**Hand-over after the visit, feed-drive customer**

They build geared feed units and robot base axes for a large car maker, which reopens prices every year. They need a flange-mounted industrial AC servo motor with a built-in absolute encoder: 20,000 a year. We should aim at a direct cost of 300 euros, with room to come down later.

**Ratings:** 1.8 kW at 1,500 r/min, 11.5 N m continuous, 28.7 N m peak, 3,000 r/min top speed. Their drive gives three-phase 200 V, 17 A continuous and 42 A peak. No holding brake.

**Shaft load:** 1,180 N sideways at the tip and 490 N along the shaft, either way. Bearings should last 15,000 h at 1,500 r/min under the full side load.

**Fit:**
- 180 mm square flange, four M12 bolts on a 200 mm circle, pilot 114.3 +0/-0.025 mm, 3.2 mm high.
- Plain shaft end 35 +0.01/0 mm, 76 mm long, its tip 79 mm from the mounting face.
- Nothing wider than the flange, at most 200 mm behind its face, and at most 160 mm from the shaft axis to the top of the power connector.
- At most 16 kg, because one fitter lifts it.

**Connections:** their cables end in plugs for MS3102A22-22P (power) and MS3102A20-29P (encoder), both on the same side. The encoder must give 17 bits per turn over RS-485 on 5 V, and keep counting turns on a 3.6 V battery.

**Surroundings:** 40 °C air, no fan, coolant spray, storage down to -20 °C. IP67 with both plugs on, except where the shaft leaves the motor; there it faces gearbox oil.

**Our side:** we are a motor maker with our own casting and press shop. We can't machine a housing once a winding is inside it. Fine adjustment by hand has to stay on one clean bench, off the main line.

---

## A side load that sizes the front end

The rated point is 11.5 N m × 157 rad/s = 1.8 kW, but the shaft's front end is sized by the 1,180 N at its tip. The bearing centres lie 21.5 and 105 mm behind the mounting face, 83.5 mm apart. The front bearing then carries 1,180 × 184 / 83.5 = 2,600 N and the rear one 1,420 N.

A 6207 would suit the 35 mm shaft directly. With a rating of about 26 kN it lasts (26/2.6)³ = 1,000 million turns, or 11,000 h at 1,500 r/min, which is too short. A 6209 at about 33 kN gives 22,700 h. It also leaves a 44.85 mm track for the oil seal, which the bearing passes freely. A 6206 at the rear, about 19.5 kN, gives 28,800 h.

The shaft is C45. Its highest nominal stress is in the 35 mm end at the shoulder: 1,180 N × 76 mm gives 90 N m, or 21 MPa in bending, at a 1 mm fillet. A notch factor of 3 makes it 64 MPa; C45 endures about 200.

The front bearing locates the shaft. Its inner ring sits between a collar and a circlip, its outer ring between the flange's shoulder and a separate cap. The rear bearing floats against a 200 N wave washer on a hard shim, so the shaft can grow. An O-ring in the rear seat stops the outer ring from creeping. An outward pull loads the cap with 490 + 200 = 690 N, or 173 N a screw. The front bearing then sees 0.56 × 2,600 + 1.9 × 690 = 2,770 N and lasts 18,800 h.

## Torque within 200 mm of length

A distributed eight-pole winding has coils that span 45°, about 47 mm of arc at a 60 mm radius. Its end turns stand out roughly half of that, 24 mm. Coils wound round single teeth fit inside 8.5 mm. The difference at both ends is 31 mm, which would take the 176 mm motor to 207 mm, over the limit. So there are twelve teeth with one coil each, and eight poles.

The stator is 158 mm outside, 96 mm in the bore and 54 mm long. At peak torque the shear stress in the gap is 28.7 / (2π × 0.0475² × 0.054) = 37 kPa.

Each coil has 20 turns of 1.6 mm wire, and four in series make a phase. I estimate 0.78 N m per ampere cold and 0.72 hot. Rated torque is then 17 × 0.72 = 12.2 N m, less about 0.7 N m for iron, bearings and seals: 11.5 N m, with nothing to spare. Peak is 42 × 0.72 − 0.7 = 29.5 N m before saturation, which is still to be calculated. At 3,000 r/min the voltage between lines is 0.78 × 314 / √3 = 141 V unloaded; the winding's drop at 42 A must be worked out before 200 V is called enough. More turns would help the torque but use up that voltage.

Sixteen magnets lie on the rotor in two rows, turned 7.5° apart. Eight poles and twelve slots cog 24 times a turn, every 15°, so the rows oppose each other. A 0.4 mm glass band holds the magnets. At top speed a row of 0.216 kg pulls the band with about 150 N over 0.4 × 27 mm, or 14 MPa. Between band and stator 0.6 mm stays free.

## Getting 240 W out without a fan

A phase has about 0.11 ohm cold, so the hot winding loses 3 × 17² × 0.11 × 1.37 = 131 W. The 0.7 N m for iron, bearings and seals adds 0.7 × 157 = 110 W at 1,500 r/min, so about 240 W must leave the motor. At 85 °C the outside, some 0.17 m² at 10 W/m²K, gives the air 77 W. The other 160 W must leave through the flange: the buyer must say whether the gear unit takes that. If not, the rating must come down: the 16 kg limit leaves only about 14 mm for a longer stack, which can't save 160 W. Epoxy potting carries the winding's heat to the iron, and a shrink fit carries it into a finned aluminium frame.

The frame is a 6063 extrusion, 178 mm across, with fifteen fins on each side. A die-cast frame loses here: 2° of draft over 95.5 mm would thicken a wall by 3.3 mm. The extrusion has no draft, and a saw sets its length. Cast iron housings lose on mass: about 4 kg of aluminium would become nearly 11 kg and break the 16 kg limit.

The fit is 0.22 mm, and could be 0.16 at its loosest. With the frame at an estimated 85 °C, aluminium outgrows steel by 158 × 11×10⁻⁶ × 65 = 0.11 mm, so 0.05 mm remains. Through a 5 mm wall that presses with about 1.4 MPa, and at a friction of 0.15 it holds some 440 N m. A 3 mm spring pin sets the stack's angle.

The normal fit stretches the wall to 0.22 / 158 × 70,000 = 97 MPa. The tightest fit, 0.24 mm, gives about 137 MPa at -20 °C. The corners of the fin gaps will probably yield a little, once. The grip this costs must be determined, or the wall thickened.

## Seats that can't be finished later

We can't machine the frame after the stator is in, so one pass bores the stator's seat and both spigot seats beforehand. The stack then draws them slightly oval. The front spigot therefore gets 0.07 mm of play on diameter and the rear one 0.10 mm. The price is a rotor that may sit up to an estimated 0.1 mm off centre.

Four M8 x 120 tie bolts pull flange, frame and rear bracket together. They enter from the front in counterbores and engage 15.5 mm of thread in bosses on the bracket. The frame needs only plain channels for them.

## An encoder on a shaft that moves

Buying a complete encoder would put a large share of the cost outside our control in every price round. We build it from a bought glass disc, detector chip and emitter. The disc has 1,024 lines, and 128 steps in each make 2¹⁷. A ring magnet and two sensors count turns on the battery.

Mounting the disc straight on the motor shaft would make its 0.3 mm gap to the chip depend on the main bearings. Instead the encoder has its own two 6802 bearings, bonded into a cast base under a 15 N preload. One M4 screw clamps its hub to the shaft. A spring-steel tether, 0.3 mm thick with leaves 0.5 mm wide, stops the base from turning but follows the shaft's tail. The whole unit is adjusted on the clean bench and arrives finished.

## Current and signals in, coolant out

The power connector stands on a hollow pedestal 31.3 mm high. Its solder cups end 19.3 mm above the frame, which leaves room for the 2.5 mm² leads to bend. Three of them pass a silicone grommet and end on a heavy-copper ring that also joins the coils. The pedestal's gaskets lie in recesses, so its screws clamp metal on metal and earth the connector. A separate earth lead is screwed to bare frame.

The encoder connector sits on the rear cover, its lead tied to the board. O-rings of 2 mm, squeezed 20%, seal the spigots and the bearing cap. A 45 x 62 x 7 lip seal faces the gearbox oil.

## Tools that 20,000 a year can pay for

Flange, cap, bracket, cover, pedestal and encoder base are die-cast in A380 and machined only at seats and holes. Milling the flange from plate would start with a 180 x 180 x 38 mm block of 3.3 kg. Stator and rotor take 108 sheets each, 2.16 million of either a year, so both are stamped and bonded by their varnish. Bobbins are moulded.

## Building it, and opening it again

1. Stack, insulate, wind, connect and pot the stator. Shrink the frame over it at 150 °C.
2. Fit the pedestal and connector, and solder the leads to the ring.
3. Build rotor, bearings, flange and cap as one unit and guide it in from the front.
4. Add the rear bracket and the tie bolts, then encoder and cover.

The hub clamps at any angle, and the test stand stores the phasing angle in the encoder. An encoder swap needs that step again. The oil seal comes out with the cap, which two M4 threads jack off. The potted stator can't be rewound.

## Check against the brief

- **11.5 N m, 1.8 kW at 40 °C; 28.7 N m at 42 A:** just reached by estimate, without margin, if 160 W leaves through the flange; to be tested hot.
- **3,000 r/min:** 141 V unloaded against 200 V; to be tested.
- **Side load, 15,000 h:** met, 22,700 h at the front bearing (18,800 h with the axial load) and 28,800 h at the rear.
- **490 N axial:** met. Inward pushes above 200 N overcome the preload and take up the front bearing's axial clearance.
- **Flange, pilot, shaft end, connectors:** met; pilot 114.29 mm, shaft 35.005 mm.
- **Room:** met; 180 mm wide, 176 of 200 mm behind the face, 140 of 160 mm to the connector's top.
- **Mass:** met, about 14 kg.
- **17 bits, RS-485, turn count:** to be tested. The detector chip's pin numbers must be checked against its data sheet before boards are ordered.
- **IP67 with plugs on, -20 °C storage:** to be tested. The lip seal is outside the IP67 claim.
- **300 euros:** not costed; to be added up before release. The sawn extrusion, die castings and our own encoder serve it.

The motor has no temperature sensor, so the drive must work out overload from current.

design.py (build123d, millimetres) builds the pieces and their assembly, and ends with product, the parts list, where each made piece names the folder of its shop programs. Its other words: bodies: what moves as one, the first standing still; joins: how the copies of a body hold; joints: a tree, each at 0 in the pose drawn; after: joints that move first; flexible: thin and springy; order: each copy with the way it comes from, and how far; show: about six seconds of the product at work; stands: false if it is held, hung or bolted down; mounted: what a wall, door or bench holds; along: threaded on before the wire is fixed; in_place: wound, tied or threaded where it sits; carries: the load of its use; yearly: how many are made in a year; spec: the ratings, loads, sizes and flows of such a product; drives: what moves each axis; harnesses: wires and cables with their ends, holds and runs, cut to length. Part 1 of 2:

FILE: design.py
"""AC servo motor, 180 mm flange, 1.8 kW at 1500 r/min, with an absolute optical encoder."""

from math import cos, radians, sin, sqrt, tan

from build123d import *

# Pieces lie about Z, the motor's axis: z = 0 is the mounting face, +Y points to the receptacles.

# Mounting face: 180 mm servo flange, PCD 200 for M12, pilot 114.3 +0/-0.025
flange_w, flange_t, flange_corner = 180, 18, 30
mount_r, mount_d = 100, 13.5
pilot_d, pilot_h = 114.29, 3.2
land_r, relief_r, relief_depth = 62, 78, 0.8
axis_height = flange_w / 2

# Tie bolts M8, from the front into bosses of the rear bracket
tie_r, tie_angle, tie_length = 90, 60, 120
tie_hole, tie_sink_d, tie_sink = 9, 16.5, 9
tie_boss_d, tie_boss_h = 18, 13
tie_pad_w, tie_pad_h = 23, 1.5  # the flange meets the frame on a pad at each bolt

# Castings and fits
stock, lead_in = 0.6, 0.5
play, flange_play, bracket_play = 0.02, 0.035, 0.05  # on the radius of a small spigot, and of those in the frame, which the stack draws oval
wall, m4_hole = 5, 4.5
cord, groove_w, groove_depth, groove_land = 2, 2.8, 1.6, 1.8  # greased O-rings, stretched 2% and squeezed 20%
ramp_h, ramp_l = 0.6, 1.7  # their lead-in to ISO 3601-2, under 20 degrees
dowel_d, dowel_length, dowel_hole, dowel_at = 3, 8, 5, (-22, -81.5)

# Frame
frame_w, frame_length, arm_w, notch_r = 178, 95.5, 108, 84.5
frame_top = frame_w / 2
frame_rear = -flange_t - frame_length
fin_heights, fin_t, fin_root_r, fin_depth, fin_shallow = (0, 6.5, 13, 20, 27.5, 35.5, 44, 52.5), 3, 84, 14, 3
strip_groove_x, strip_groove_w, strip_groove_depth = 31, 3.6, 2.5
flute_pitch, flute_depth = 1.6, 0.5
front_spigot_r, spigot_r, spigot_length = 78, 79.5, 7.5
lead_slot_z, lead_slot_l, lead_slot_w = -99.5, 19, 12
lead_z, lead_pitch, lead_grip_d, grommet_depth, grommet_floor = -102.5, 4.5, 2.5, 10.5, 4
earth_at = (-3, -68)  # x, z

# Front bearing 6209 and its cap
front_bore, front_od, front_w, front_z = 45, 85, 19, -12
front_lip_r, front_hub_z = 38.5, -34
cap_r, cap_gap, cap_face, cap_seat = 53, 0.3, 2.7, -5.5
cap_sole = cap_seat + 0.3  # stays off its seat, so that the cap's nose clamps the bearing
cap_recess_d, cap_recess = 76, 3
cap_screw_r, cap_pocket_z, cap_tap = 47.5, -2, 10
cap_jack_angles = (19, 199)  # two M4 threads in the pockets' floors, to jack the cap off the flange
seal_od, seal_w, seal_z = 62, 7, -1.5
clip_groove_d, clip_t = 42.5, 1.75  # DIN 471

# Rear bracket and bearing 6206
plate_t = 5.5
plate_rear = frame_rear - plate_t
neck_r, neck_rear = 43, -136
neck_bore_r, neck_spigot_r, neck_spigot_length = 38, 42, 6.5
rear_bore, rear_od, rear_w, rear_z = 30, 62, 16, -97
wave_room, shim_t = 2.5, 0.5  # the wave washer bears on a hard shim
rear_floor = rear_z - rear_w - wave_room - shim_t
creep_ring_z = -100  # an O-ring in the seat keeps the floating outer ring from creeping

# Shaft: end 35 +0.01/0, bearing seats k5
shaft_d, shaft_tip, shaft_shoulder = 35.005, 79, 3
seat_grip, core_grip = 0.01, 0.05
lip_track_d = 44.85  # 45 h11 for the seal, plunge-ground; the bearing passes over it freely
collar_d, core_seat_d, abutment_d, tail_d, stub_d = 54, 48, 36, 18, 10
stub_z, shaft_rear, stub_tap = -123, -134, 10.5
key_w, key_depth = 6, 2.5

# Stator: 12 teeth, 4 coils of 20 turns a phase, in star; hot, the shaft gives 11.5 N m at rated current and 28.7 N m at 42 A
rated_amps = 17
stator_d, stator_bore, stack_z, sheet_t, sheets = 158, 96, -36, 0.5, 108
shrink_fit = 0.22  # still grips in the hot frame; a spring pin clocks the stack
stator_pin_z, stator_pin_length, notch_w, notch_depth = -82, 12, 3.05, 2
stator_pin_wall, stator_pin_slit = 0.6, 0.3  # ISO 8752, as it sits; 3.3 to 3.5 across when free
stack_length = sheets * sheet_t
stack_mid, stack_rear = stack_z - stack_length / 2, stack_z - stack_length
teeth, tooth_w, slot_top, slot_floor, slot_mouth = 12, 15, 51, 68.8, 5.2
stator_clock = 120  # brings the lead pads under the pedestal
liner_t, liner_bend = 0.25, 0.3
bobbin_wall, bobbin_play, bobbin_leg, saddle_h, cheek_h, cheek_widths = 1, liner_t + 0.05, 8, 2, 8.5, (21.5, 33)
potting_radii = (49, 72)
wire_d, wire_pitch, coil_tail = 1.6, 1.67, 12
coil_layers = (range(8, -1, -1), range(1, 8), range(3, -1, -1))  # lanes, counted from the yoke; 5 mm stay free for the needle
ring_radii, ring_t, coil_hole, lead_hole = (50, 73), 2, 1.9, 2.3
lead_pad_r, lead_pad_angles = 54, (-60, -30, 0)

# Rotor: 8 poles in two rows, magnetised north and south in turn after banding
poles, core_d, skew = 8, 84, 7.5
magnet_t, magnet_edge, magnet_arc, magnet_crown = 5, 1.8, 41, 14
band_t = 0.4
putty_r = 32.5

# Pedestal and receptacles (MIL-DTL-5015: thread, plate, hole pitch, rear barrel)
gasket_t, gasket_squeeze = 1, 0.2
gasket_gap = gasket_t - gasket_squeeze
sunk_gasket_t, recess_depth, power_recess_d = 2, 1.55, 39  # the pedestal's gaskets, squeezed 22% between metal stops
shell_h, shell_plate_t, shell_wall, shell_rear, thread_pitch = 20, 2.5, 1.9, 7, 25.4 / 18
insert_face, pin_tip, cup_end = 5, 18, -12
power_shell = dict(d=34.9, plate=41, holes=31.75, barrel=28)  # size 22, 1 3/8-18 UNEF
signal_shell = dict(d=31.75, plate=38, holes=29.4, barrel=25)  # size 20, 1 1/4-18 UNEF
power_z, power_top, signal_z, signal_top = -89, 140, -156.5, 85
power_seat, signal_seat = power_top - shell_h, signal_top - shell_h
pedestal_seat = frame_top - 0.3  # milled flat and masked from the paint, for the pedestal and the earth lug
pedestal_h = power_seat - pedestal_seat
pedestal_w, pedestal_nose, pedestal_heel, pedestal_knee, pedestal_crown, pedestal_wall = 45, 31, 24.3, 14, 21.5, 3
pedestal_flare, pedestal_roof = 1.5, 4
pedestal_rim, recess_corner = 1, 3.5  # bare metal is clamped from the receptacle's plate down to the frame, and earths both
label_w, label_l, label_t, label_z = 36, 26, 0.2, -38.5

# Encoder cover
cover_r, cover_rear, cover_wall = 41, -176, 3
cover_collar_r, cover_collar_t = 45, 10
cover_boss_w, cover_boss_blend, cover_port_w = 40, 5, 32.6
cover_boss_top = signal_seat - gasket_gap
cover_fin_tip, cover_fin_pitch, cover_rib_angles = 46, 9, (33, 39.5, 46, 52.5)
cover_screw_r, cover_screw_angles, ear_r = 47.5, (56, 124, 236, 304), 5

# Encoder
encoder_r, tether_z, tether_t = 29, -131.5, 0.3
tether_outer_r, tether_inner_r = 33.5, 22
tether_ring, tether_leg, tether_leg_w, tether_slit, tether_pad_r = (26.5, 32), 13, 0.5, 1.2, 3
base_front, base_rear, base_hub_z = -133, -137.5, -124
small_bore, small_od, small_w = 15, 24, 5  # bearing 6802
bond_gap, small_gap = 0.025, 2  # a wave washer parts the outer rings against the hub's shoulder and snap ring while the bond cures
small_pitch = small_w + small_gap
snap_groove_d, snap_w, snap_t = 14.4, 1.75, 1.2  # snap ring SW 15
emitter_ring_h, emitter_wall = 12, 1.5
board_z, board_t, detector_t = base_rear - emitter_ring_h, 1.6, 1
chip_h, chip_solder, optical_gap = 0.9, 0.05, 0.3  # the disc's chrome side faces the chip
disc_d, disc_bore, disc_t, track_r = 42, 14, 1, 17.5
disc_z = base_rear - detector_t - chip_solder - chip_h - optical_gap
disc_float = 0.05  # room to centre the track, not the bore, on the turning hub
turn_magnet_bore, turn_magnet_d, turn_magnet_t = 12, 20, 3
hub_rear = -145
led_d, led_h, led_flange_d = 6, 6.5, 6.8
board_screw_r, detector_screw_r, detector_screw_angle = 25, 24, 38  # the detector's screws stand clear of the disc
header_pins, header_pitch, header_y = 9, 1.27, -24.3


def polar(r, angle):
    return r * cos(radians(angle)), r * sin(radians(angle))


def square(pitch):
    return [(x * pitch / 2, y * pitch / 2) for x, y in ((1, 1), (-1, 1), (-1, -1), (1, -1))]


def lean(depth, degrees=2):
    """How far a drafted wall leans over its depth."""
    return abs(depth) * tan(radians(degrees))


mount_places = [polar(mount_r, 45 + 90 * k) for k in range(4)]
tie_places = [polar(tie_r, tie_angle + 90 * k) for k in range(4)]
cap_places = [polar(cap_screw_r, 45 + 90 * k) for k in range(4)]
cap_jack_places = [polar(cap_screw_r - 1.5, a) for a in cap_jack_angles]
cover_places = [polar(cover_screw_r, a) for a in cover_screw_angles]
tether_outer_places = [(0, tether_outer_r), (0, -tether_outer_r)]
tether_inner_places = [(tether_inner_r, 0), (-tether_inner_r, 0)]
board_places = [polar(board_screw_r, 90 + 120 * k) for k in range(3)]
detector_places = [polar(detector_screw_r, side * detector_screw_angle - 90) for side in (1, -1)]
header_places = [((k - header_pins // 2) * header_pitch, header_y) for k in range(header_pins)]
lead_pads = [polar(lead_pad_r, a) for a in lead_pad_angles]
tooth_angles = [k * 360 / teeth for k in range(teeth)]
power_pins = dict(zip("DCBA", square(9.6)))
signal_pins = dict(zip("ABCDEFGHJKLMNPRST", [*(polar(9.6, -16 - k * 360 / 11) for k in range(11)), *(polar(4.9, -72 * k) for k in range(5)), (0, 0)]))


def section(points):
    """A half section through the axis, from corners (r, z) or (r, z, fillet)."""
    with BuildSketch(Plane.XZ) as half:
        Polygon(*(p[:2] for p in points), align=None)
        for r, z, radius in (p for p in points if len(p) == 3):
            fillet(half.vertices().sort_by_distance((r, z, 0))[0], radius)
    return half.sketch


def turned_off(contour, side):
    """What the lathe takes off a contour, on its front (+1) or rear (-1) side."""
    air = side * max(side * z for _, z in contour) + side * 2
    return section([*contour, (contour[-1][0], air), (contour[0][0], air)])


def band(r0, r1, z0, z1):
    return section([(r0, z0), (r1, z0), (r1, z1), (r0, z1)])


def spigot(r, gap, length, face, side, reach):
    """A spigot's contour: end face, lead-in, seat, and the shoulder out to reach."""
    end = face + side * length
    return [(r - wall - 1, end), (r - 0.6, end), (r - gap, end - side), (r - gap, face), (reach, face)]


def ring_groove(r, face, side):
    """Root radius and flanks of the O-ring groove in a spigot."""
    return r - groove_depth, face + side * groove_land, face + side * (groove_land + groove_w)


def groove_section(groove):
    return band(groove[0], groove[0] + groove_depth + 1, *groove[1:])


pitches = {2: 0.4, 2.5: 0.45, 3: 0.5, 4: 0.7, 8: 1.25}
tap_drills = {2: 1.6, 2.5: 2.05, 3: 2.5, 4: 3.3, 8: 6.8}


def drill_depth(size, tapped):
    """Depth of the tap drill's full diameter."""
    return tapped + 1.6 * pitches[size]


def drill_point(d):
    return d / 2 / tan(radians(70))


def tapped_hole(size, depth):
    """A blind tapped hole from z = 0 downward."""
    r, drilled = tap_drills[size] / 2, drill_depth(size, depth)
    with BuildPart() as hole:
        revolve(section([(0, 0), (size / 2, 0), (size / 2, -depth), (r, -depth), (r, -drilled), (0, -drilled - drill_point(2 * r))]), Axis.Z)
    return hole.part


def dowel_seat():
    with BuildPart() as hole:
        revolve(section([(0, 0), (dowel_d / 2, 0), (dowel_d / 2, -dowel_hole), (0, -dowel_hole - drill_point(dowel_d))]), Axis.Z)
    return hole.part


def circles(z, places, d):
    with BuildSketch(Plane.XY.offset(z)) as pattern:
        with Locations(*places):
            Circle(d / 2)
    return pattern.sketch


def sharp_corners(sketch):
    """The vertices at which an outline's edges aren't tangent."""
    kinks = []
    for edges in (wire.order_edges() for face in sketch.faces() for wire in face.wires()):
        kinks += [edge @ 0 for k, edge in enumerate(edges) if (edges[k - 1] % 1).get_angle(edge % 0) > 5]
    return [v for v in sketch.vertices() if any((Vector(v) - p).length < 0.01 for p in kinks)]


def deck(height, z):
    """A plane that looks toward the receptacles; its +Y points to the rear."""
    return Plane((0, height, z), x_dir=(1, 0, 0), z_dir=(0, 1, 0))


# ---------------------------------------------------------------- Housing

front_r, front_back = front_od / 2, front_z - front_w
cap_bore_r = cap_r + cap_gap
flange_reach = 116
flange_face = [(cap_r - 1, pilot_h), (pilot_d / 2 - lead_in, pilot_h), (pilot_d / 2, pilot_h - lead_in), (pilot_d / 2, 0), (flange_reach, 0)]
flange_bore = [(cap_bore_r + lead_in, pilot_h), (cap_bore_r, pilot_h - lead_in), (cap_bore_r, cap_seat), (front_r + ramp_h, cap_seat),
               (front_r, cap_seat - ramp_l), (front_r, front_back), (front_lip_r - 1.5, front_back)]
flange_back = spigot(front_spigot_r, flange_play, spigot_length, -flange_t, -1, flange_reach)
flange_groove = ring_groove(front_spigot_r, -flange_t, -1)


def flange_casting():
    back, end, web, step = -flange_t - stock, -flange_t - spigot_length - stock, -relief_depth - wall, cap_seat - 4.5
    rib_h, mount_boss_r = 15, 10.2
    with BuildPart() as casting:
        with BuildSketch(Plane.XY.offset(stock)):
            RectangleRounded(flange_w, flange_w, flange_corner)
        extrude(amount=back - stock, taper=1)
        Cylinder(front_spigot_r, 60, mode=Mode.SUBTRACT)
        revolve(section([
            (front_lip_r - 0.7, front_hub_z), (front_lip_r - 0.4, front_back + stock), (front_r - 0.3 - lean(front_back - cap_seat), front_back + stock, 1),
            (front_r - 0.3, cap_seat + stock), (cap_bore_r - 0.9, cap_seat + stock, 1), (cap_bore_r - 0.4, pilot_h + stock),
            (pilot_d / 2 + 0.4, pilot_h + stock), (pilot_d / 2 + 0.7, stock, 1), (land_r - 0.3, stock), (land_r + 0.4, -relief_depth),
            (relief_r - 0.4, -relief_depth), (relief_r + 0.3, stock), (front_spigot_r + 0.7, stock), (front_spigot_r + 0.7, back), (front_spigot_r + 0.4, end),
            (front_spigot_r - 3.5, end), (front_spigot_r - 3.5 - lean(end - web), web, 1.5), (pilot_d / 2 + 0.5, web, 1.5), (pilot_d / 2, step, 1.5),
            (front_r + wall + lean(front_hub_z - step), step, 2), (front_r + wall, front_hub_z, 1)]), Axis.Z)
        # Ribs, and bosses for the cap's screws
        with BuildSketch(Plane.XY.offset(web + 0.5)):
            with PolarLocations((front_r + front_spigot_r) / 2, 8):
                Rectangle(front_spigot_r - front_r - 4, 4)
        extrude(amount=-rib_h, taper=2.5)
        extrude(circles(step + 1, cap_places, 8.6), -12, taper=2)
        # The rim is cored out from behind, round the holes' bosses
        for tie_boss_r, land, depth in ((tie_sink_d / 2 + 2.8, 2.2, 14.5), (tie_hole / 2 + 3, 1.2, 7)):
            with BuildSketch(Plane.XY.offset(back)):
                RectangleRounded(flange_w - 7, flange_w - 7, flange_corner - 3.5)
                Circle(front_spigot_r + land, mode=Mode.SUBTRACT)
                with Locations(*tie_places):
                    Circle(tie_boss_r, mode=Mode.SUBTRACT)
                with PolarLocations(mount_r, 4, 45):
                    Circle(mount_boss_r, mode=Mode.SUBTRACT)
                    Rectangle(20, 19, align=(Align.MIN, Align.CENTER), mode=Mode.SUBTRACT)
                with Locations(dowel_at):
                    Rectangle(6.5, 20, mode=Mode.SUBTRACT)
            extrude(amount=depth, taper=2.6, mode=Mode.SUBTRACT)
        # The back is relieved between the pads of the tie bolts, the mounting bolts and the dowel
        with BuildSketch(Plane.XY.offset(back)):
            Rectangle(flange_w + 10, flange_w + 10)
            Circle(front_spigot_r + 4, mode=Mode.SUBTRACT)
            with PolarLocations(0, 4):
                with Locations((arm_w / 2, flange_w / 2 + 2)):
                    Rectangle(tie_pad_w, 35, align=Align.MAX, mode=Mode.SUBTRACT)
            with Locations(*mount_places):
                Circle(mount_boss_r - 0.8, mode=Mode.SUBTRACT)
            with Locations(dowel_at):
                Rectangle(5.5, 7, mode=Mode.SUBTRACT)
        extrude(amount=stock + tie_pad_h, taper=7, mode=Mode.SUBTRACT)
        # Cored holes
        extrude(circles(cap_seat + stock, cap_places, 3.1), -9, taper=2, mode=Mode.SUBTRACT)
        extrude(circles(stock, mount_places, mount_d - 0.5), back - stock, taper=2, mode=Mode.SUBTRACT)
        extrude(circles(stock, tie_places, tie_sink_d - 0.5), -tie_sink, taper=3, mode=Mode.SUBTRACT)
        extrude(circles(stock - tie_sink, tie_places, tie_hole - 0.5), back - stock + tie_sink, taper=3, mode=Mode.SUBTRACT)
    return casting.part


def make_front_flange():
    with BuildPart() as flange:
        add(flange_casting())
        for cut in (turned_off(flange_face, 1), turned_off(flange_bore, 1), turned_off(flange_back, -1), groove_section(flange_groove)):
            revolve(cut, Axis.Z, mode=Mode.SUBTRACT)
        with Locations(*mount_places):
            Hole(mount_d / 2)
        with Locations(*tie_places):
            CounterBoreHole(tie_hole / 2, tie_sink_d / 2, tie_sink)
        with Locations(*((x, y, cap_seat) for x, y in cap_places)):
            add(tapped_hole(4, cap_tap), mode=Mode.SUBTRACT)
        with Locations(Location((*dowel_at, -flange_t), (180, 0, 0))):
            add(dowel_seat(), mode=Mode.SUBTRACT)
    return flange.part


seal_r, seal_back, cap_floor = seal_od / 2, seal_z - seal_w, cap_face - cap_recess
cap_lip_r, cap_lip_z = seal_r - 2, seal_back - 1.2
cap_bore = [(seal_r + lead_in, cap_floor), (seal_r, cap_floor - 1), (seal_r, seal_back), (cap_lip_r - 1, seal_back)]
cap_back = [(front_lip_r - 1, front_z), (front_r - lead_in, front_z), (front_r - play, front_z + lead_in), (front_r - play, cap_sole), (cap_r + 1, cap_sole)]
cap_groove = ring_groove(front_r, cap_seat, -1)


def cap_casting():
    with BuildPart() as casting:
        revolve(section([
            (cap_lip_r, cap_lip_z), (cap_lip_r + 0.2, seal_back + stock), (seal_r - 0.8, seal_back + stock), (seal_r - 0.3, cap_floor),
            (cap_recess_d / 2 - 0.3, cap_floor, 0.8), (cap_recess_d / 2, cap_face, 0.5), (cap_r - 0.3, cap_face, 0.5), (cap_r, cap_sole - stock),
            (front_r + 0.7, cap_sole - stock, 0.8), (front_r + 0.4, front_z - stock), (front_lip_r, front_z - stock),
            (front_lip_r - 0.5, cap_floor - 4, 1), (seal_r + 3.4, cap_floor - 4, 1), (seal_r + 3, cap_lip_z)]), Axis.Z)
        with BuildSketch(Plane.XY.offset(cap_face)):
            with Locations(*cap_places):
                Circle(4)
            for k in range(4):
                for start in (-32, 6):
                    SlotArc(Edge.make_circle(cap_screw_r - 1.5, start_angle=90 * k + start, end_angle=90 * k + start + 26), 8)
        extrude(amount=cap_pocket_z - cap_face, taper=4, mode=Mode.SUBTRACT)
        floors = [f for f in casting.faces().filter_by(Plane.XY) if abs(f.center().Z - cap_pocket_z) < 0.01]
        fillet([e for f in floors if len(f.edges()) > 1 for e in f.edges()], 1)
    return casting.part


def make_bearing_cap():
    with BuildPart() as cap:
        add(cap_casting())
        revolve(turned_off(cap_bore, 1), Axis.Z, mode=Mode.SUBTRACT)
        revolve(turned_off(cap_back, -1), Axis.Z, mode=Mode.SUBTRACT)
        revolve(groove_section(cap_groove), Axis.Z, mode=Mode.SUBTRACT)
        with Locations(*cap_places):
            Hole(m4_hole / 2)
        with Locations(*cap_jack_places):
            Hole(4 / 2)
    return cap.part


def body_outline():
    """A cross whose corners are stepped in, to reach the mounting bolts."""
    with BuildSketch() as outline:
        RectangleRounded(frame_w, arm_w, 1)
        RectangleRounded(arm_w, frame_w, 1)
        Circle(notch_r)
    return outline.sketch


def frame_profile():
    heights = sorted({side * y for y in fin_heights for side in (1, -1)})
    flutes = [(strip_groove_x + 3.4 + k * flute_pitch, frame_top) for k in range(9)]
    for k in range(14):
        along = frame_top - 2 - k * flute_pitch
        flutes += [(arm_w / 2, along), (along, arm_w / 2)]
    with BuildSketch() as profile:
        add(body_outline())
        # Gaps between the fins; shallow where a tie bolt passes behind them
        for low, high in zip(heights, heights[1:]):
            y = (low + high) / 2
            depth = fin_shallow if high <= -fin_heights[-3] else min(fin_depth, frame_top - sqrt(fin_root_r**2 - y**2))
            with Locations((frame_top, y), (-frame_top, -y)):
                RectangleRounded(2 * depth, high - low - fin_t, 1.5, mode=Mode.SUBTRACT)
        fillet([v for v in profile.vertices() if abs(abs(v.X) - frame_top) < 0.01 and abs(v.Y) < fin_heights[-1]], 0.8)
        with GridLocations(2 * strip_groove_x, frame_w, 2, 2):
            RectangleRounded(strip_groove_w, 2 * strip_groove_depth, 0.8, mode=Mode.SUBTRACT)
        # Fine flutes on the shoulders and in the corners
        with Locations(*((sx * x, sy * y) for x, y in flutes for sx, sy in square(2))):
            RegularPolygon(flute_depth, 4, mode=Mode.SUBTRACT)
        for k in range(4):
            with PolarLocations(notch_r, 9, 90 * k + 40.7, 8.6, endpoint=True):
                RegularPolygon(flute_depth, 4, mode=Mode.SUBTRACT)
        Circle(stator_d / 2 - 2, mode=Mode.SUBTRACT)
        # Channels for the tie bolts, and two that even out the wall
        with Locations(*tie_places, polar(tie_r, 180 - tie_angle), polar(tie_r, -tie_angle)):
            Circle(tie_hole / 2, mode=Mode.SUBTRACT)
    return profile.sketch


# The bore steps down from the rear, so that one pass cuts its three seats in line; the stack stops on the last step.
# The seats are finished before the stack is shrunk in
frame_rear_floor = frame_rear + spigot_length + 0.5
frame_bore = [(spigot_r + ramp_h, frame_rear), (spigot_r, frame_rear + ramp_l), (spigot_r, frame_rear_floor), (stator_d / 2, frame_rear_floor + 1),
              (stator_d / 2, stack_z), (front_spigot_r, stack_z)]
frame_mouth = [(front_spigot_r + ramp_h, -flange_t), (front_spigot_r, -flange_t - ramp_l)]
frame_tap, earth_tap = 7.5, 7
seat_w, seat_front, seat_back = pedestal_w + 2 * pedestal_flare + 0.6, power_z + pedestal_nose + pedestal_flare + 0.3, frame_rear - 4


def make_frame():
    with BuildPart() as frame:
        extrude(Plane.XY.offset(frame_rear) * frame_profile(), frame_length)
        revolve(section([(0, frame_rear), *frame_bore, *reversed(frame_mouth), (0, -flange_t)]), Axis.Z, mode=Mode.SUBTRACT)
        with BuildSketch(deck(pedestal_seat, (seat_front + seat_back) / 2)):
            RectangleRounded(seat_w, seat_front - seat_back, recess_corner)
        extrude(amount=1, mode=Mode.SUBTRACT)
        with BuildSketch(deck(frame_top, lead_slot_z)):
            SlotOverall(lead_slot_l, lead_slot_w)
            with Locations((0, lead_slot_z - stator_pin_z)):
                Circle(dowel_d / 2)
        extrude(amount=-14, mode=Mode.SUBTRACT)
        with Locations(deck(pedestal_seat, power_z)):
            with Locations(*square(power_shell["holes"])):
                add(tapped_hole(3, frame_tap), mode=Mode.SUBTRACT)
            with Locations((earth_at[0], power_z - earth_at[1])):
                add(tapped_hole(4, earth_tap), mode=Mode.SUBTRACT)
        with Locations(Location((*dowel_at, -flange_t)), Location((*dowel_at, frame_rear), (180, 0, 0))):
            add(dowel_seat(), mode=Mode.SUBTRACT)
    return frame.part


rear_r, rear_hub_z, bracket_reach = rear_od / 2, rear_z + 1, 105
tail_hole_d = tail_d + 1
bracket_front = spigot(spigot_r, bracket_play, spigot_length, frame_rear, 1, bracket_reach)
bracket_groove = ring_groove(spigot_r, frame_rear, 1)
bracket_bore = [(rear_r + 1, rear_hub_z), (rear_r, rear_hub_z - 1), (rear_r, rear_floor), (rear_r - 8, rear_floor)]
creep_groove = (rear_r + groove_depth, creep_ring_z, creep_ring_z - groove_w)
neck_end = spigot(neck_spigot_r, play, neck_spigot_length, neck_rear, -1, cover_screw_r + ear_r + 1)
neck_groove = ring_groove(neck_spigot_r, neck_rear, -1)
neck_bore = [(neck_bore_r + lead_in, neck_rear - neck_spigot_length), (neck_bore_r, neck_rear - neck_spigot_length + lead_in), (neck_bore_r, tether_z), (tether_outer_r - 6, tether_z)]
cover_tap, tether_tap = 11.5, 7


def bracket_casting():
    front, top, web, end = frame_rear + stock, frame_rear + spigot_length + stock, plate_rear + wall, neck_rear - neck_spigot_length - stock
    with BuildPart() as casting:
        extrude(Plane.XY.offset(front) * body_outline(), plate_rear - front, taper=2)
        revolve(band(0, spigot_r, plate_rear, front), Axis.Z, mode=Mode.SUBTRACT)
        revolve(section([
            (tail_hole_d / 2 - 0.7, plate_rear), (tail_hole_d / 2 - 0.4, rear_floor - 0.5), (rear_r - 7.5, rear_floor - 0.5), (rear_r - 7, rear_floor + stock),
            (rear_r - 1.1, rear_floor + stock, 1), (rear_r - 0.3, rear_hub_z), (rear_r + 4.5, rear_hub_z, 1), (rear_r + 4.5 + lean(rear_hub_z - web), web, 2),
            (spigot_r - 4.5, web, 1.5), (spigot_r - 4, top), (spigot_r + 0.4, top), (spigot_r + 0.7, front), (spigot_r + 0.7, plate_rear),
            (neck_r + lean(neck_rear - plate_rear, 1.5), plate_rear, 1.5), (neck_r, neck_rear - stock), (neck_spigot_r + 0.7, neck_rear - stock),
            (neck_spigot_r + 0.4, end), (neck_bore_r - 0.3, end), (neck_bore_r - 0.3 - lean(end - plate_rear), plate_rear, 1.5)]), Axis.Z)
        # Ribs inside, clear of the leads at the top
        with BuildSketch(Plane.XY.offset(web - 0.5)):
            with PolarLocations((rear_r + spigot_r) / 2, 6, 145, 300):
                Rectangle(spigot_r - rear_r - 4, 4)
        extrude(amount=6, taper=4)
        # The tie bolts' bosses, each on a low pad
        with BuildSketch(Plane.XY.offset(plate_rear)):
            with PolarLocations(0, 4):
                with Locations((arm_w / 2 - 0.5, frame_top - 0.5)):
                    RectangleRounded(21, 23, 1.5, align=Align.MAX)
        extrude(amount=-1.2, taper=15)
        extrude(circles(plate_rear, tie_places, tie_boss_d), -tie_boss_h, taper=2)
        fillet([e for e in casting.edges() if abs(e.center().Z - plate_rear + tie_boss_h) < 0.01 and e.is_closed], 1.5)
        extrude(circles(front, tie_places, 6), plate_rear - tie_boss_h - front, taper=2.2, mode=Mode.SUBTRACT)
        # Ears for the cover's screws, and the encoder's two mounts
        with BuildSketch(Plane.XY.offset(plate_rear)):
            for angle in cover_screw_angles:
                SlotCenterPoint(polar(cover_screw_r - 2, angle), polar(cover_screw_r, angle), 2 * ear_r - 1)
        extrude(amount=neck_rear - stock - plate_rear, taper=1.5)
        extrude(circles(neck_rear - stock, cover_places, 3.1), 9, taper=2, mode=Mode.SUBTRACT)
        with BuildSketch(Plane.XY.offset(plate_rear)):
            with PolarLocations(tether_outer_r + 2, 2, 90):
                SlotOverall(12, 7.4)
        extrude(amount=tether_z - stock - plate_rear, taper=3)
    return casting.part


def make_rear_bracket():
    with BuildPart() as bracket:
        add(bracket_casting())
        for cut in (turned_off(bracket_front, 1), turned_off(bracket_bore, 1), groove_section(bracket_groove), band(rear_r - 1, *creep_groove),
                    turned_off(neck_end, -1), turned_off(neck_bore, -1), groove_section(neck_groove)):
            revolve(cut, Axis.Z, mode=Mode.SUBTRACT)
        extrude(circles(plate_rear, [(0, 0)], tail_hole_d), plate_t, mode=Mode.SUBTRACT)
        extrude(circles(frame_rear, tie_places, 8), -plate_t - tie_boss_h, mode=Mode.SUBTRACT)  # tapped through
        extrude(circles(frame_rear, [dowel_at], dowel_d), -plate_t, mode=Mode.SUBTRACT)
        for places, z, size, depth in ((cover_places, neck_rear, 4, cover_tap), (tether_outer_places, tether_z, 3, tether_tap)):
            with Locations(*(Location((x, y, z), (180, 0, 0)) for x, y in places)):
                add(tapped_hole(size, depth), mode=Mode.SUBTRACT)
    return bracket.part


cover_seat = neck_rear - neck_spigot_length - 0.5
cover_screw_z = neck_rear - cover_collar_t
cover_bore = [(neck_spigot_r + ramp_h, neck_rear), (neck_spigot_r, neck_rear - ramp_l), (neck_spigot_r, cover_seat), (cover_r - cover_wall - 1, cover_seat)]
signal_tap = 6


def cover_room():
    inside, floor = cover_r - cover_wall, cover_rear + cover_wall
    with BuildPart() as room:
        revolve(section([(0, neck_rear + stock), (neck_spigot_r - 0.3, neck_rear + stock), (neck_spigot_r - 0.8, cover_seat + stock),
                         (inside + 0.5, cover_seat + stock), (inside + 0.5 - lean(floor - cover_seat), floor, 1.5), (0, floor)]), Axis.Z)
    return room.part


def cover_port():
    """The opening under the encoder receptacle."""
    with BuildPart() as port:
        with BuildSketch(deck(cover_boss_top + stock, signal_z)) as mouth:
            Rectangle(cover_port_w + 1, cover_port_w)
            with Locations(*square(signal_shell["holes"])):
                Circle(3, mode=Mode.SUBTRACT)
            fillet(mouth.vertices(), 2)
        extrude(amount=-33, taper=1.7)
    return port.part


def cover_outline(z, inset):
    """The cup with its receptacle boss, five fins on each side and below, and low ribs between them."""
    with BuildSketch() as outline:
        Circle(cover_r + 0.2 - inset)
        Rectangle(cover_boss_w + 1 - 2 * inset, cover_boss_top + 4, align=(Align.CENTER, Align.MIN))
        fillet([v for v in sharp_corners(outline) if v.Y < cover_r], cover_boss_blend + inset)
        with PolarLocations(cover_fin_tip - 7.5, 3, 180, 270):
            with GridLocations(0, cover_fin_pitch, 1, 5):
                SlotOverall(16 - 2 * inset, 3.6 - 2 * inset)
        with Locations(*(polar(cover_r - 0.1, side * a + half) for a in cover_rib_angles for side in (1, -1) for half in (0, 180))):
            Circle(1.9 - inset)
        fillet(sharp_corners(outline), 0.5 + inset)
    return Plane.XY.offset(z) * outline.sketch


def cover_casting():
    front = neck_rear + stock
    length, top = front - cover_rear, cover_boss_top + stock
    with BuildPart() as casting:
        loft([cover_outline(front, 0), cover_outline(cover_rear, lean(length, 1))], ruled=True)
        split(bisect_by=deck(top, 0), keep=Keep.BOTTOM)
        # Collar and screw ears
        revolve(section([(0, front), (cover_collar_r, front), (cover_collar_r - 0.3, cover_screw_z, 0.8), (0, cover_screw_z)]), Axis.Z)
        extrude(circles(front, cover_places, 2 * ear_r), cover_screw_z - front, taper=1.5)
        extrude(circles(front, cover_places, m4_hole - 0.3), cover_screw_z - front, taper=3, mode=Mode.SUBTRACT)
        add(cover_room(), mode=Mode.SUBTRACT)
        add(cover_port(), mode=Mode.SUBTRACT)
    return casting.part


def make_encoder_cover():
    with BuildPart() as cover:
        add(cover_casting())
        split(bisect_by=Plane.XY.offset(neck_rear), keep=Keep.BOTTOM)
        split(bisect_by=deck(cover_boss_top, 0), keep=Keep.BOTTOM)
        revolve(turned_off(cover_bore, 1), Axis.Z, mode=Mode.SUBTRACT)
        extrude(circles(neck_rear, cover_places, m4_hole), -cover_collar_t, mode=Mode.SUBTRACT)
        with Locations(deck(cover_boss_top, signal_z)):
            with Locations(*square(signal_shell["holes"])):
                add(tapped_hole(3, signal_tap), mode=Mode.SUBTRACT)
    return cover.part


pedestal_port_d, column_d = power_shell["barrel"] + 2, 9.8
recess_w, recess_l, recess_y = pedestal_w - 2 * pedestal_rim, pedestal_nose + pedestal_heel - 2 * pedestal_rim, (pedestal_heel - pedestal_nose) / 2


def pedestal_block(inset, bottom, top):
    """The pedestal's drafted form with its sloping nose, or with an inset the room in it."""
    nose, heel, crown, half = pedestal_nose - inset, pedestal_heel - inset, pedestal_crown - inset * 0.6, pedestal_w / 2 - inset
    with BuildPart() as block:
        with BuildSketch(Plane.YZ):
            Polygon((-nose, bottom), (heel, bottom), (heel - 0.5, pedestal_knee), (crown, top), (-crown, top), (0.5 - nose, pedestal_knee), align=None)
        extrude(amount=pedestal_w, both=True)
        with BuildSketch(Plane.XZ):
            Polygon((-half, bottom), (half, bottom), (half - 1, top), (1 - half, top), align=None)
        extrude(amount=pedestal_w, both=True, mode=Mode.INTERSECT)
        fillet([e for e in block.edges() if e.bounding_box().size.Z > 1], 2)
    return block.part


def pedestal_casting():
    """Stands on z = 0, about the receptacle's axis."""
    top, ceiling, places = pedestal_h + stock, pedestal_h - pedestal_roof, square(power_shell["holes"])
    with BuildPart() as casting:
        add(pedestal_block(0, -stock, top))
        # The foot flares at the nose and the sides
        for z, flare in ((-stock, pedestal_flare), (1, pedestal_flare - 0.1), (3.2, -0.4)):
            with BuildSketch(Plane.XY.offset(z)):
                with Locations((0, pedestal_heel - 1)):
                    RectangleRounded(pedestal_w + 2 * flare, pedestal_nose + pedestal_heel - 1 + flare, 2 + flare, align=(Align.CENTER, Align.MAX))
        loft(ruled=True)
        add(pedestal_block(pedestal_wall, -stock, ceiling), mode=Mode.SUBTRACT)
        # Columns that carry the screws' load down to the frame
        with BuildPart():
            with BuildSketch(Plane.XY.offset(ceiling + 1)):
                for x, y in places:
                    with Locations((1.4 * x, 1.4 * y if y > 0 else y)):
                        RectangleRounded(column_d + 0.8 * abs(x), column_d + 0.8 * max(y, 0), column_d / 2 - 0.3)
            extrude(amount=-stock - ceiling - 1, taper=1.7)
            add(pedestal_block(pedestal_wall / 2, -stock, ceiling + 1), mode=Mode.INTERSECT)
        extrude(circles(-stock, places, 5.2), top + stock, taper=1.7, mode=Mode.SUBTRACT)
        extrude(circles(ceiling, [(0, 0)], pedestal_port_d), top - ceiling, taper=5, mode=Mode.SUBTRACT)
    return casting.part


def make_pedestal():
    with BuildPart() as pedestal:
        add(pedestal_casting())
        split(bisect_by=Plane.XY, keep=Keep.TOP)
        split(bisect_by=Plane.XY.offset(pedestal_h), keep=Keep.BOTTOM)
        with BuildSketch():
            with Locations((0, recess_y)):
                RectangleRounded(recess_w, recess_l, recess_corner)
        extrude(amount=recess_depth, mode=Mode.SUBTRACT)
        extrude(circles(pedestal_h, [(0, 0)], power_recess_d), -recess_depth, mode=Mode.SUBTRACT)
    return pedestal.part


def make_pedestal_gasket():
    places = square(power_shell["holes"])
    with BuildPart() as gasket:
        with BuildSketch():
            with Locations((0, recess_y)):
                RectangleRounded(recess_w - 0.4, recess_l - 0.4, recess_corner - 0.2)
                RectangleRounded(recess_w - 7, recess_l - 7, 4, mode=Mode.SUBTRACT)
            for x, y in places:
                reach = pedestal_heel - 2.4 if y > 0 else 2.4 - pedestal_nose
                inner = y - 5 if y > 0 else y + 5
                with Locations((x, (reach + inner) / 2)):
                    RectangleRounded(10, abs(reach - inner), 2)
            with Locations(*places):
                Circle(3.4 / 2, mode=Mode.SUBTRACT)
        extrude(amount=sunk_gasket_t)
    return gasket.part


def make_power_gasket():
    with BuildPart() as gasket:
        with BuildSketch():
            Circle(power_recess_d / 2 - 0.5)
            Circle(pedestal_port_d / 2 + 0.5, mode=Mode.SUBTRACT)
        extrude(amount=sunk_gasket_t)
    return gasket.part


def make_signal_gasket():
    with BuildPart() as gasket:
        with BuildSketch():
            RectangleRounded(signal_shell["plate"] + 0.8, signal_shell["plate"] + 0.8, 3)
            Circle(signal_shell["barrel"] / 2 + 0.5, mode=Mode.SUBTRACT)
            with Locations(*square(signal_shell["holes"])):
                Circle(3.2 / 2, mode=Mode.SUBTRACT)
        extrude(amount=gasket_t)
    return gasket.part


def make_lead_grommet():
    """Lines the frame's slot from the seat at z = 0 down, and grips the phase leads behind the connection ring"""
    with BuildPart() as grommet:
        with BuildSketch():
            SlotOverall(lead_slot_l + 2, lead_slot_w + 2)
        extrude(amount=1)
        with BuildSketch():
            SlotOverall(lead_slot_l + 0.3, lead_slot_w + 0.3)
        extrude(amount=-grommet_depth, taper=0.5)
        with BuildSketch(Plane.XY.offset(1)):
            SlotOverall(lead_slot_l - 2, lead_slot_w - 2)
        extrude(amount=grommet_floor - grommet_depth - 1, taper=0.5, mode=Mode.SUBTRACT)
        extrude(circles(-grommet_depth, [(k * lead_pitch, lead_slot_z - lead_z) for k in (1, 0, -1)], lead_grip_d), grommet_floor, mode=Mode.SUBTRACT)
    return grommet.part


def make_nameplate():
    with BuildPart() as label:
        with BuildSketch():
            RectangleRounded(label_w, label_l, 1)
        extrude(amount=label_t)
    return label.part


# ---------------------------------------------------------------- Stator


notch_angles = [90 - stator_clock + 120 * k for k in range(3)]  # clock the stack in its fixtures; the top one takes the stator pin
notch_outline = [(stator_d / 2 + x * notch_depth, y * notch_w / 2) for x, y in square(2)]


def slot_outline():
    """A slot that lies along +X."""
    half = radians(180 / teeth)

    def beside_tooth(u, v):
        """From a tooth's frame into the frame of the slot beside it."""
        return u * cos(half) + v * sin(half), v * cos(half) - u * sin(half)

    shoe = (slot_top * sin(half) - slot_mouth / 2) / cos(half)
    flank = [(stator_bore / 2 - 1, -slot_mouth / 2), beside_tooth(slot_top, shoe), beside_tooth(slot_top, tooth_w / 2), beside_tooth(slot_floor, tooth_w / 2)]
    return [*flank, (slot_floor / cos(half), 0), *((x, -y) for x, y in reversed(flank))]


def make_stator_lamination():
    with BuildPart() as sheet:
        with BuildSketch():
            Circle((stator_d + shrink_fit) / 2)
            Circle(stator_bore / 2, mode=Mode.SUBTRACT)
            with PolarLocations(0, teeth, 180 / teeth):
                Polygon(*slot_outline(), align=None, mode=Mode.SUBTRACT)
            for angle in notch_angles:
                Polygon(*notch_outline, rotation=angle, align=None, mode=Mode.SUBTRACT)
        extrude(amount=sheet_t)
    return sheet.part


def make_slot_liner():
    """Covers shoes, flanks and floor of the slot along +X, unbroken over the stack, whose middle is z = 0."""
    with BuildPart() as liner:
        with BuildSketch():
            with BuildLine():
                FilletPolyline(*slot_outline()[1:-1], radius=liner_bend + liner_t)
                offset(amount=liner_t, side=Side.LEFT)
            make_face()
        extrude(amount=stack_length / 2, both=True)
    return liner.part


bobbin_inner, bobbin_outer = slot_top + bobbin_play, slot_floor - bobbin_play
cheeks = list(zip((bobbin_inner + bobbin_wall / 2, bobbin_outer - bobbin_wall / 2), cheek_widths))
first_lane = bobbin_outer - bobbin_wall - wire_pitch / 2
saddle_half = tooth_w / 2 + bobbin_play + bobbin_wall


def bobbin_outline():
    with BuildSketch() as outline:
        with Locations(((bobbin_inner + bobbin_outer) / 2, 0)):
            Rectangle(bobbin_outer - bobbin_inner, 2 * saddle_half)
        for x, width in cheeks:
            with Locations((x, 0)):
                Rectangle(bobbin_wall, width)
    return outline.sketch


def make_bobbin_half():
    """Caps one end of the tooth along +X; the stack's face is z = 0."""
    with BuildPart() as bobbin:
        # Legs that lap inside the slot liners
        with BuildSketch() as legs:
            add(bobbin_outline())
            Rectangle(stator_d, tooth_w + 2 * bobbin_play, mode=Mode.SUBTRACT)
            fillet([v for v in legs.vertices() if abs(v.Y) < saddle_half - bobbin_wall / 2], liner_bend)
        extrude(amount=-bobbin_leg, taper=0.5)
        # Cheeks and saddle that carry the end turns
        with BuildSketch():
            for x, width in cheeks:
                with Locations((x, 0)):
                    Rectangle(bobbin_wall, width)
        extrude(amount=cheek_h, taper=0.5)
        with BuildSketch(Plane.YZ.offset(cheeks[0][0])) as saddle:
            Rectangle(2 * saddle_half, saddle_h, align=(Align.CENTER, Align.MIN))
            fillet(saddle.vertices().group_by(Axis.Y)[-1], saddle_h - 0.02)
        extrude(amount=cheeks[1][0] - cheeks[0][0])
    return bobbin.part


def coil_corners():
    """The wire's way round the tooth along +X, as (corner, bend radius); the stack's middle is z = 0."""
    corners = []
    for layer, lanes in enumerate(coil_layers):
        out = (layer + 0.5) * wire_pitch
        y, z, radius = saddle_half + out, stack_length / 2 + saddle_h + out, saddle_h + out
        for lane in lanes:
            x = first_lane - lane * wire_pitch
            if corners:
                corners += [((*corners[-1][0][:2], -z), corners[-1][1]), ((x, -y, -z), radius)]
            corners += [((x, -y, z), radius), ((x, y, z), radius)]
    end = -stack_length / 2 - coil_tail
    return [((*corners[0][0][:2], end), 0), *corners, ((*corners[-1][0][:2], end), 0)]


def coil_ends(angle):
    """Where the start and the finish of the coil on the tooth at this angle meet the connection ring."""
    corners = coil_corners()
    return [tuple(Vector(p).rotate(Axis.Z, angle))[:2] for p, _ in (corners[0], corners[-1])]


def make_coil():
    corners = [(Vector(p), radius) for p, radius in coil_corners()]
    with BuildPart() as coil:
        with BuildLine() as way:
            here = corners[0][0]
            for (before, _), (corner, radius), (after, _) in zip(corners, corners[1:], corners[2:]):
                into, onward = (corner - before).normalized(), (after - corner).normalized()
                Line(here, corner - into * radius)
                here = corner + onward * radius
                TangentArc(corner - into * radius, here, tangent=into)
            Line(here, corners[-1][0])
        with BuildSketch(Plane(corners[0][0])):
            Circle(wire_d / 2)
        sweep(path=way.wire())
    return coil.part


def wound_tooth():
    """The room that a coil and its two bobbin halves take."""
    with BuildPart() as room:
        extrude(Plane.XY.offset(stack_length / 2 - bobbin_leg) * bobbin_outline(), bobbin_leg + saddle_h)
        for x, width in cheeks:
            with Locations((x, 0, (stack_length + cheek_h) / 2)):
                Box(bobbin_wall + 0.2, width, cheek_h)
        mirror(about=Plane.XY)
        for layer, lanes in enumerate(coil_layers):
            crossed, out = [*lanes, coil_layers[max(layer - 1, 0)][-1]], (layer + 1) * wire_pitch
            # The turns, and at the rear the wire that climbs from the layer below
            for span, reach in ((lanes, 2 * stack_length), (crossed, stack_length / 2)):
                with BuildSketch(Plane.YZ.offset(first_lane - (min(span) - 0.5) * wire_pitch + 0.1)):
                    RectangleRounded(2 * (saddle_half + out), stack_length + 2 * (saddle_h + out), saddle_h + out)
                    Rectangle(2 * saddle_half, stack_length, mode=Mode.SUBTRACT)
                    with Locations((0, reach / 2 - stack_length)):
                        Rectangle(stator_d, reach, mode=Mode.INTERSECT)
                extrude(amount=(min(span) - max(span) - 1) * wire_pitch - 0.2)
        extrude(circles(-stack_length / 2, coil_ends(0), coil_hole), -cheek_h)
    return room.part


def make_potting():
    """Fills the slots and covers the end turns; the resin between the wires is left undrawn"""
    with BuildPart() as resin:
        with BuildSketch(mode=Mode.PRIVATE) as slot:
            Polygon(*slot_outline()[1:-1], align=None)
            offset(amount=-liner_t)
            fillet(slot.vertices(), liner_bend)
        with BuildSketch():
            with PolarLocations(0, teeth, 180 / teeth):
                add(slot.sketch)
        extrude(amount=stack_length / 2, both=True)
        for side in (1, -1):
            revolve(band(*potting_radii, side * stack_length / 2, side * (stack_length / 2 + cheek_h)), Axis.Z)
        with PolarLocations(0, teeth):
            add(wound_tooth(), mode=Mode.SUBTRACT)
    return resin.part


def make_connection_ring():
    with BuildPart() as ring:
        with BuildSketch():
            Circle(ring_radii[1])
            Circle(ring_radii[0], mode=Mode.SUBTRACT)
            for places, d in ((lead_pads, lead_hole), ([p for a in tooth_angles for p in coil_ends(a)], coil_hole)):
                with Locations(*((x, -y) for x, y in places)):
                    Circle(d / 2, mode=Mode.SUBTRACT)
        extrude(amount=ring_t)
    return ring.part


# ---------------------------------------------------------------- Rotor

journal_r, rear_journal_r, core_seat_r, stub_r = (front_bore + seat_grip) / 2, (rear_bore + seat_grip) / 2, (core_seat_d + core_grip) / 2, stub_d / 2 - 0.008
core_seat_end, rear_journal_end = stack_rear - 2, rear_z - rear_w - 1
shaft_front = [(0, shaft_tip), (shaft_d / 2 - 1, shaft_tip), (shaft_d / 2, shaft_tip - 1), (shaft_d / 2, shaft_shoulder, 1),
               (lip_track_d / 2 - 0.8, shaft_shoulder), (lip_track_d / 2, shaft_shoulder - 2), (lip_track_d / 2, front_z + 1.2),
               (journal_r, front_z + 0.6), (journal_r, front_back, 0.5), (collar_d / 2, front_back)]
shaft_back = [(0, shaft_rear), (stub_r - lead_in, shaft_rear), (stub_r, shaft_rear + lead_in), (stub_r, stub_z), (tail_d / 2 - lead_in, stub_z),
              (tail_d / 2, stub_z + lead_in), (tail_d / 2, rear_journal_end, 0.5), (rear_journal_r - lead_in, rear_journal_end),
              (rear_journal_r, rear_journal_end + 1), (rear_journal_r, rear_z, 0.5), (abutment_d / 2, rear_z), (abutment_d / 2, core_seat_end, 1),
              (core_seat_r - lead_in, core_seat_end), (core_seat_r, core_seat_end + 1.5), (core_seat_r, stack_z), (collar_d / 2, stack_z)]
clip_groove = (clip_groove_d / 2, front_z, front_z + clip_t + 0.1)
core_relief = (core_seat_r - 0.2, stack_z, stack_z - 2 * sheet_t)  # the baked pack bridges it
centre_d = 5


def make_shaft():
    centre_hole = [(0, shaft_tip - centre_d / 2 / tan(radians(30))), (centre_d / 2, shaft_tip)]
    with BuildPart() as shaft:
        revolve(section([*centre_hole, *shaft_front[1:], *reversed(shaft_back)]), Axis.Z)
        revolve(groove_section(clip_groove), Axis.Z, mode=Mode.SUBTRACT)
        revolve(groove_section(core_relief), Axis.Z, mode=Mode.SUBTRACT)
        # Keyway for the laminations' tabs
        with BuildSketch(deck(core_seat_d / 2 - key_depth, (stack_z + core_seat_end) / 2)):
            SlotCenterToCenter(stack_z - core_seat_end, key_w, rotation=90)
        extrude(amount=10, mode=Mode.SUBTRACT)
        with Locations(Location((0, 0, shaft_rear), (180, 0, 0))):
            add(tapped_hole(4, stub_tap), mode=Mode.SUBTRACT)
    return shaft.part


def make_rotor_lamination():
    """The key lies half the skew off a pole, so a pack that is turned over gives the second row"""
    with BuildPart() as sheet:
        with BuildSketch():
            Circle(core_d / 2)
            with PolarLocations(core_d / 2, poles, 90 + skew / 2 + 180 / poles):
                RectangleRounded(2, 2.6, 0.3)  # ridges that space the magnets
            Circle(core_seat_d / 2, mode=Mode.SUBTRACT)
            with Locations((0, core_seat_d / 2)):
                RectangleRounded(key_w - 0.06, 2 * key_depth - 0.6, 0.5)
        extrude(amount=sheet_t)
    return sheet.part


magnet_r = core_d / 2 + magnet_t


def make_magnet():
    r, edge, crown = core_d / 2, magnet_arc / 2, magnet_crown / 2
    with BuildPart() as magnet:
        with BuildSketch():
            with BuildLine():
                CenterArc((0, 0), r, -edge, magnet_arc)
                CenterArc((0, 0), magnet_r, -crown, magnet_crown)
                for side in (1, -1):
                    TangentArc(polar(magnet_r, side * crown), polar(r + magnet_edge, side * edge), tangent=polar(1, side * (crown + 90)))
                    Line(polar(r, side * edge), polar(r + magnet_edge, side * edge))
            make_face()
        extrude(amount=stack_length / 4 - 0.1, both=True)
    return magnet.part


def tube(bore, outside, length):
    with BuildPart() as ring:
        revolve(band(bore / 2, outside / 2, 0, length), Axis.Z)
    return ring.part


def make_rotor_band():
    return tube(2 * magnet_r, 2 * (magnet_r + band_t), stack_length)


def make_balance_putty():
    with BuildPart() as dab:
        revolve(section([(0, 0), (4.5, 0), (3.5, 2.5, 1.5), (0, 2.5)]), Axis.Z)
    return dab.part


# ---------------------------------------------------------------- Encoder

small_r = (small_od + bond_gap) / 2
base_pad_z = tether_z - tether_t
base_face = [(small_r - 2, base_rear), (encoder_r + 1, base_rear)]
base_pads = [(tether_inner_r - 5, base_pad_z), (tether_inner_r + 5, base_pad_z)]
base_seat_z = base_rear + small_pitch + small_w
base_bore = [(small_r + 0.3, base_rear), (small_r, base_rear + 0.3), (small_r, base_seat_z), (small_r - 2.5, base_seat_z)]


def base_casting():
    back = base_rear - stock
    with BuildPart() as casting:
        revolve(section([(small_r - 0.3, back), (encoder_r, back), (encoder_r - 0.2, base_front, 0.5), (small_r + 3.3, base_front, 1),
                         (small_r + 3, base_hub_z, 0.5), (small_r - 1.7, base_hub_z), (small_r - 1.4, base_seat_z - stock), (small_r - 0.9, base_seat_z - stock)]), Axis.Z)
        extrude(circles(base_front, tether_inner_places, 7.5), base_pad_z + stock - base_front, taper=5)
        # Recess under the detector board's solder joints
        with BuildSketch(Plane.XY.offset(back)):
            with Locations((0, -track_r - 3)):
                RectangleRounded(14, 13, 2)
        extrude(amount=stock + 1.2, taper=8, mode=Mode.SUBTRACT)
    return casting.part


def make_encoder_base():
    with BuildPart() as base:
        add(base_casting())
        for cut in (turned_off(base_face, -1), turned_off(base_bore, -1), turned_off(base_pads, 1)):
            revolve(cut, Axis.Z, mode=Mode.SUBTRACT)
        for places, size in ((tether_inner_places, 3), (board_places, 2.5), (detector_places, 2)):
            extrude(circles(base_rear, places, size), base_pad_z - base_rear, mode=Mode.SUBTRACT)
    return base.part


hub_r, hub_flange_r, hub_flange_z, hub_floor = (small_bore - bond_gap) / 2, 11, disc_z + 1.5, shaft_rear - 1
hub_front = [(stub_d / 2 + lead_in, stub_z), (hub_r - 0.3, stub_z), (hub_r, stub_z - lead_in), (hub_r, base_rear), (hub_r + 1.2, base_rear), (hub_r + 1.2, hub_flange_z), (hub_flange_r, hub_flange_z)]
disc_seat_r, turn_seat_r, turn_magnet_z = disc_bore / 2 - disc_float, turn_magnet_bore / 2 - 0.05, hub_rear + turn_magnet_t
hub_back = [(m4_hole / 2, hub_rear), (turn_seat_r - 0.3, hub_rear), (turn_seat_r, hub_rear + 0.3), (turn_seat_r, turn_magnet_z),
            (disc_seat_r - 0.3, turn_magnet_z), (disc_seat_r, turn_magnet_z + 0.3), (disc_seat_r, disc_z), (hub_flange_r, disc_z)]
snap_groove = (snap_groove_d / 2, base_seat_z, base_seat_z + snap_t + 0.05)
hub_bore = [(stub_d / 2 + lead_in, stub_z), (stub_d / 2, stub_z - lead_in), (stub_d / 2, hub_floor), (m4_hole / 2, hub_floor)]

def make_encoder_hub():
    with BuildPart() as hub:
        revolve(section([*hub_front, *reversed(hub_back), *reversed(hub_bore[1:])]), Axis.Z)
        revolve(groove_section(snap_groove), Axis.Z, mode=Mode.SUBTRACT)
    return hub.part


def chamfered_ring(bore, outside, t):
    with BuildPart() as ring:
        revolve(band(bore / 2, outside / 2, 0, t), Axis.Z)
        chamfer(ring.edges().filter_by(GeomType.CIRCLE), 0.2)
    return ring.part


def make_code_disc():
    return chamfered_ring(disc_bore, disc_d, disc_t)


def make_turn_magnet():
    return chamfered_ring(turn_magnet_bore, turn_magnet_d, turn_magnet_t)


def make_snap_ring():
    with BuildPart() as ring:
        with BuildSketch():
            Circle(snap_groove_d / 2 + snap_w)
            Circle(snap_groove_d / 2, mode=Mode.SUBTRACT)
            Rectangle(2, snap_groove_d, align=(Align.CENTER, Align.MIN), mode=Mode.SUBTRACT)
        extrude(amount=snap_t)
    return ring.part


def make_tether():
    """A stiff ring between two crossed pairs of leaves: stiff in torsion, soft along the axis and across it."""
    with BuildPart() as tether:
        with BuildSketch() as blank:
            Circle(tether_ring[1])
            RectangleRounded(2 * tether_leg + 5, 2 * tether_outer_r + tether_leg_w, 2)
            with BuildSketch(mode=Mode.SUBTRACT):
                Circle(tether_ring[0])
                Rectangle(2 * tether_ring[1], 2 * tether_inner_r - 4, mode=Mode.INTERSECT)
            # Slits that free the outer leaves
            with BuildSketch(mode=Mode.SUBTRACT):
                with Locations(*tether_outer_places):
                    Rectangle(2 * tether_leg, tether_leg_w + 2 * tether_slit)
                    Circle(tether_pad_r + tether_slit)
                Rectangle(2 * tether_ring[1], 2 * tether_outer_r - tether_leg_w, mode=Mode.INTERSECT)
            with Locations(*tether_inner_places):
                Rectangle(tether_leg_w, 2 * tether_leg + 10)
            with Locations(*tether_inner_places, *tether_outer_places):
                Circle(tether_pad_r)
            fillet(sharp_corners(blank), 0.5)
            with Locations(*tether_inner_places, *tether_outer_places):
                Circle(3.4 / 2, mode=Mode.SUBTRACT)
        extrude(amount=tether_t)
    return tether.part


led_sink, led_boss_h = 2, 6.5


def make_emitter_ring():
    """The main board lies on z = 0, the base on top."""
    inside = encoder_r - emitter_wall
    with BuildPart() as ring:
        revolve(section([(inside - 0.15, 0), (encoder_r, 0), (encoder_r - 0.15, emitter_ring_h), (inside, emitter_ring_h)]), Axis.Z)
        extrude(circles(0, board_places, 6), emitter_ring_h, taper=0.7)
        # Arm that holds the emitter over the code track
        with BuildSketch():
            with Locations((0, -track_r - 6)):
                RectangleRounded(18, 23, 3)
            Circle(inside + 0.5, mode=Mode.INTERSECT)
            with Locations((0, header_y)):
                RectangleRounded(header_pins * header_pitch + 1, 3, 0.5, mode=Mode.SUBTRACT)
        extrude(amount=emitter_wall)
        extrude(circles(0, [(0, -track_r)], led_d + 3.4), led_boss_h, taper=1)
        extrude(circles(0, [(0, -track_r)], led_d + 0.2), led_boss_h, taper=0.6, mode=Mode.SUBTRACT)
        extrude(circles(0, [(0, -track_r)], led_flange_d + 0.4), led_sink, taper=1, mode=Mode.SUBTRACT)
        extrude(circles(0, board_places, 3.1), emitter_ring_h, taper=0.6, mode=Mode.SUBTRACT)
    return ring.part


# The boards' parts face the rear: their +Y is the motor's, their +X the opposite.
board_centre_hole, socket_at = 8, (0, 15)
lead_tie_y, lead_tie_hole = -8.5, 2.7
lead_tie_places = [(3, lead_tie_y), (-3, lead_tie_y)]


def make_main_board():
    with BuildPart() as board:
        with BuildSketch():
            Circle(encoder_r)
            Circle(board_centre_hole / 2, mode=Mode.SUBTRACT)
            for places, d in ((board_places, 2.7), (lead_tie_places, lead_tie_hole), (header_places, 0.65), ([(-1.27, -track_r), (1.27, -track_r)], 0.9)):
                with Locations(*places):
                    Circle(d / 2, mode=Mode.SUBTRACT)
        extrude(amount=board_t)
    return board.part


detector_outline = [(-18, -12.6), (-18, -20), (-13, -23.7), (-7, -26.1), (7, -26.1), (13, -23.7), (18, -20), (18, -12.6)]


def make_detector_board():
    with BuildPart() as board:
        with BuildSketch():
            Polygon(*detector_outline, align=None)
            for places, d in ((detector_places, 2.2), (header_places, 0.65)):
                with Locations(*places):
                    Circle(d / 2, mode=Mode.SUBTRACT)
        extrude(amount=detector_t)
    return board.part


def make_header():
    """Stands on the detector board at z = 0."""
    with BuildPart() as header:
        Box(header_pins * header_pitch, 2.1, emitter_ring_h - detector_t, align=(Align.CENTER, Align.CENTER, Align.MIN))
        extrude(circles(-detector_t - 0.5, [(x, 0) for x, _ in header_places], 0.45), emitter_ring_h + board_t + 1.5)
    return header.part


def make_emitter():
    with BuildPart() as led:
        revolve(section([(0, 0), (led_flange_d / 2, 0), (led_flange_d / 2, 1), (led_d / 2, 1), (led_d / 2, led_h - 1.6),
                         (led_d / 2 - 0.3, led_h - 1.6), (led_d / 2 - 0.3, led_h, 1.5), (0, led_h)]), Axis.Z)
        with BuildSketch():
            with GridLocations(2.54, 0, 2, 1):
                Rectangle(0.5, 0.5)
        extrude(amount=-4)
    return led.part


# ---------------------------------------------------------------- Bought parts


def receptacle_shell(d, plate, holes, barrel):
    """Box-mounting receptacle; its plate bears on z = 0."""
    r, turns = d / 2, 9
    start = shell_h - 2 - turns * thread_pitch
    thread = [(r - deep, start + (k + part) * thread_pitch) for k in range(turns) for deep, part in ((0, 0.1), (0.65, 0.55), (0, 1))]
    with BuildPart() as shell:
        with BuildSketch():
            RectangleRounded(plate, plate, 4)
            Circle(barrel / 2, mode=Mode.SUBTRACT)
            with Locations(*square(holes)):
                Circle(3.2 / 2, mode=Mode.SUBTRACT)
        extrude(amount=shell_plate_t)
        revolve(section([(barrel / 2 - 1.2, -shell_rear), (barrel / 2, -shell_rear), (barrel / 2, 0), (r - 0.6, 0), (r - 0.6, start - 0.5), *thread,
                         (r - 0.5, shell_h - 1.5), (r - 0.5, shell_h - 0.3), (r - 0.8, shell_h), (r - shell_wall, shell_h),
                         (r - shell_wall, insert_face), (barrel / 2 - 1.2, insert_face)]), Axis.Z)
        # Polarising key
        with Locations((r - shell_wall - 0.3, 0, insert_face)):
            Box(1.8, 2, shell_h - insert_face - 1, align=(Align.CENTER, Align.CENTER, Align.MIN))
    return shell.part


def receptacle_insert(barrel, pins, pin_d):
    with BuildPart() as insert:
        with BuildSketch(Plane.XY.offset(-shell_rear)):
            Circle(barrel / 2 - 1.2)
            with Locations(*pins.values()):
                Circle(pin_d / 2, mode=Mode.SUBTRACT)
        extrude(amount=shell_rear + insert_face)
    return insert.part


def contact(d, cup_d, tip):
    """A pin with its solder cup."""
    with BuildPart() as pin:
        revolve(section([(0, tip), (d / 2, tip, 0.45 * d), (d / 2, -shell_rear), (cup_d / 2, -shell_rear), (cup_d / 2, cup_end),
                         (0.36 * cup_d, cup_end), (0.36 * cup_d, -shell_rear - 1), (0, -shell_rear - 1)]), Axis.Z)
    return pin.part


def make_power_shell():
    return receptacle_shell(**power_shell)


def make_power_insert():
    return receptacle_insert(power_shell["barrel"], power_pins, 3.6)


def make_power_contact():
    return contact(3.6, 6, pin_tip)  # size 8


def make_signal_shell():
    return receptacle_shell(**signal_shell)


def make_signal_insert():
    return receptacle_insert(signal_shell["barrel"], signal_pins, 1.6)


def make_signal_contact():
    return contact(1.6, 2.6, pin_tip - 6)  # size 16
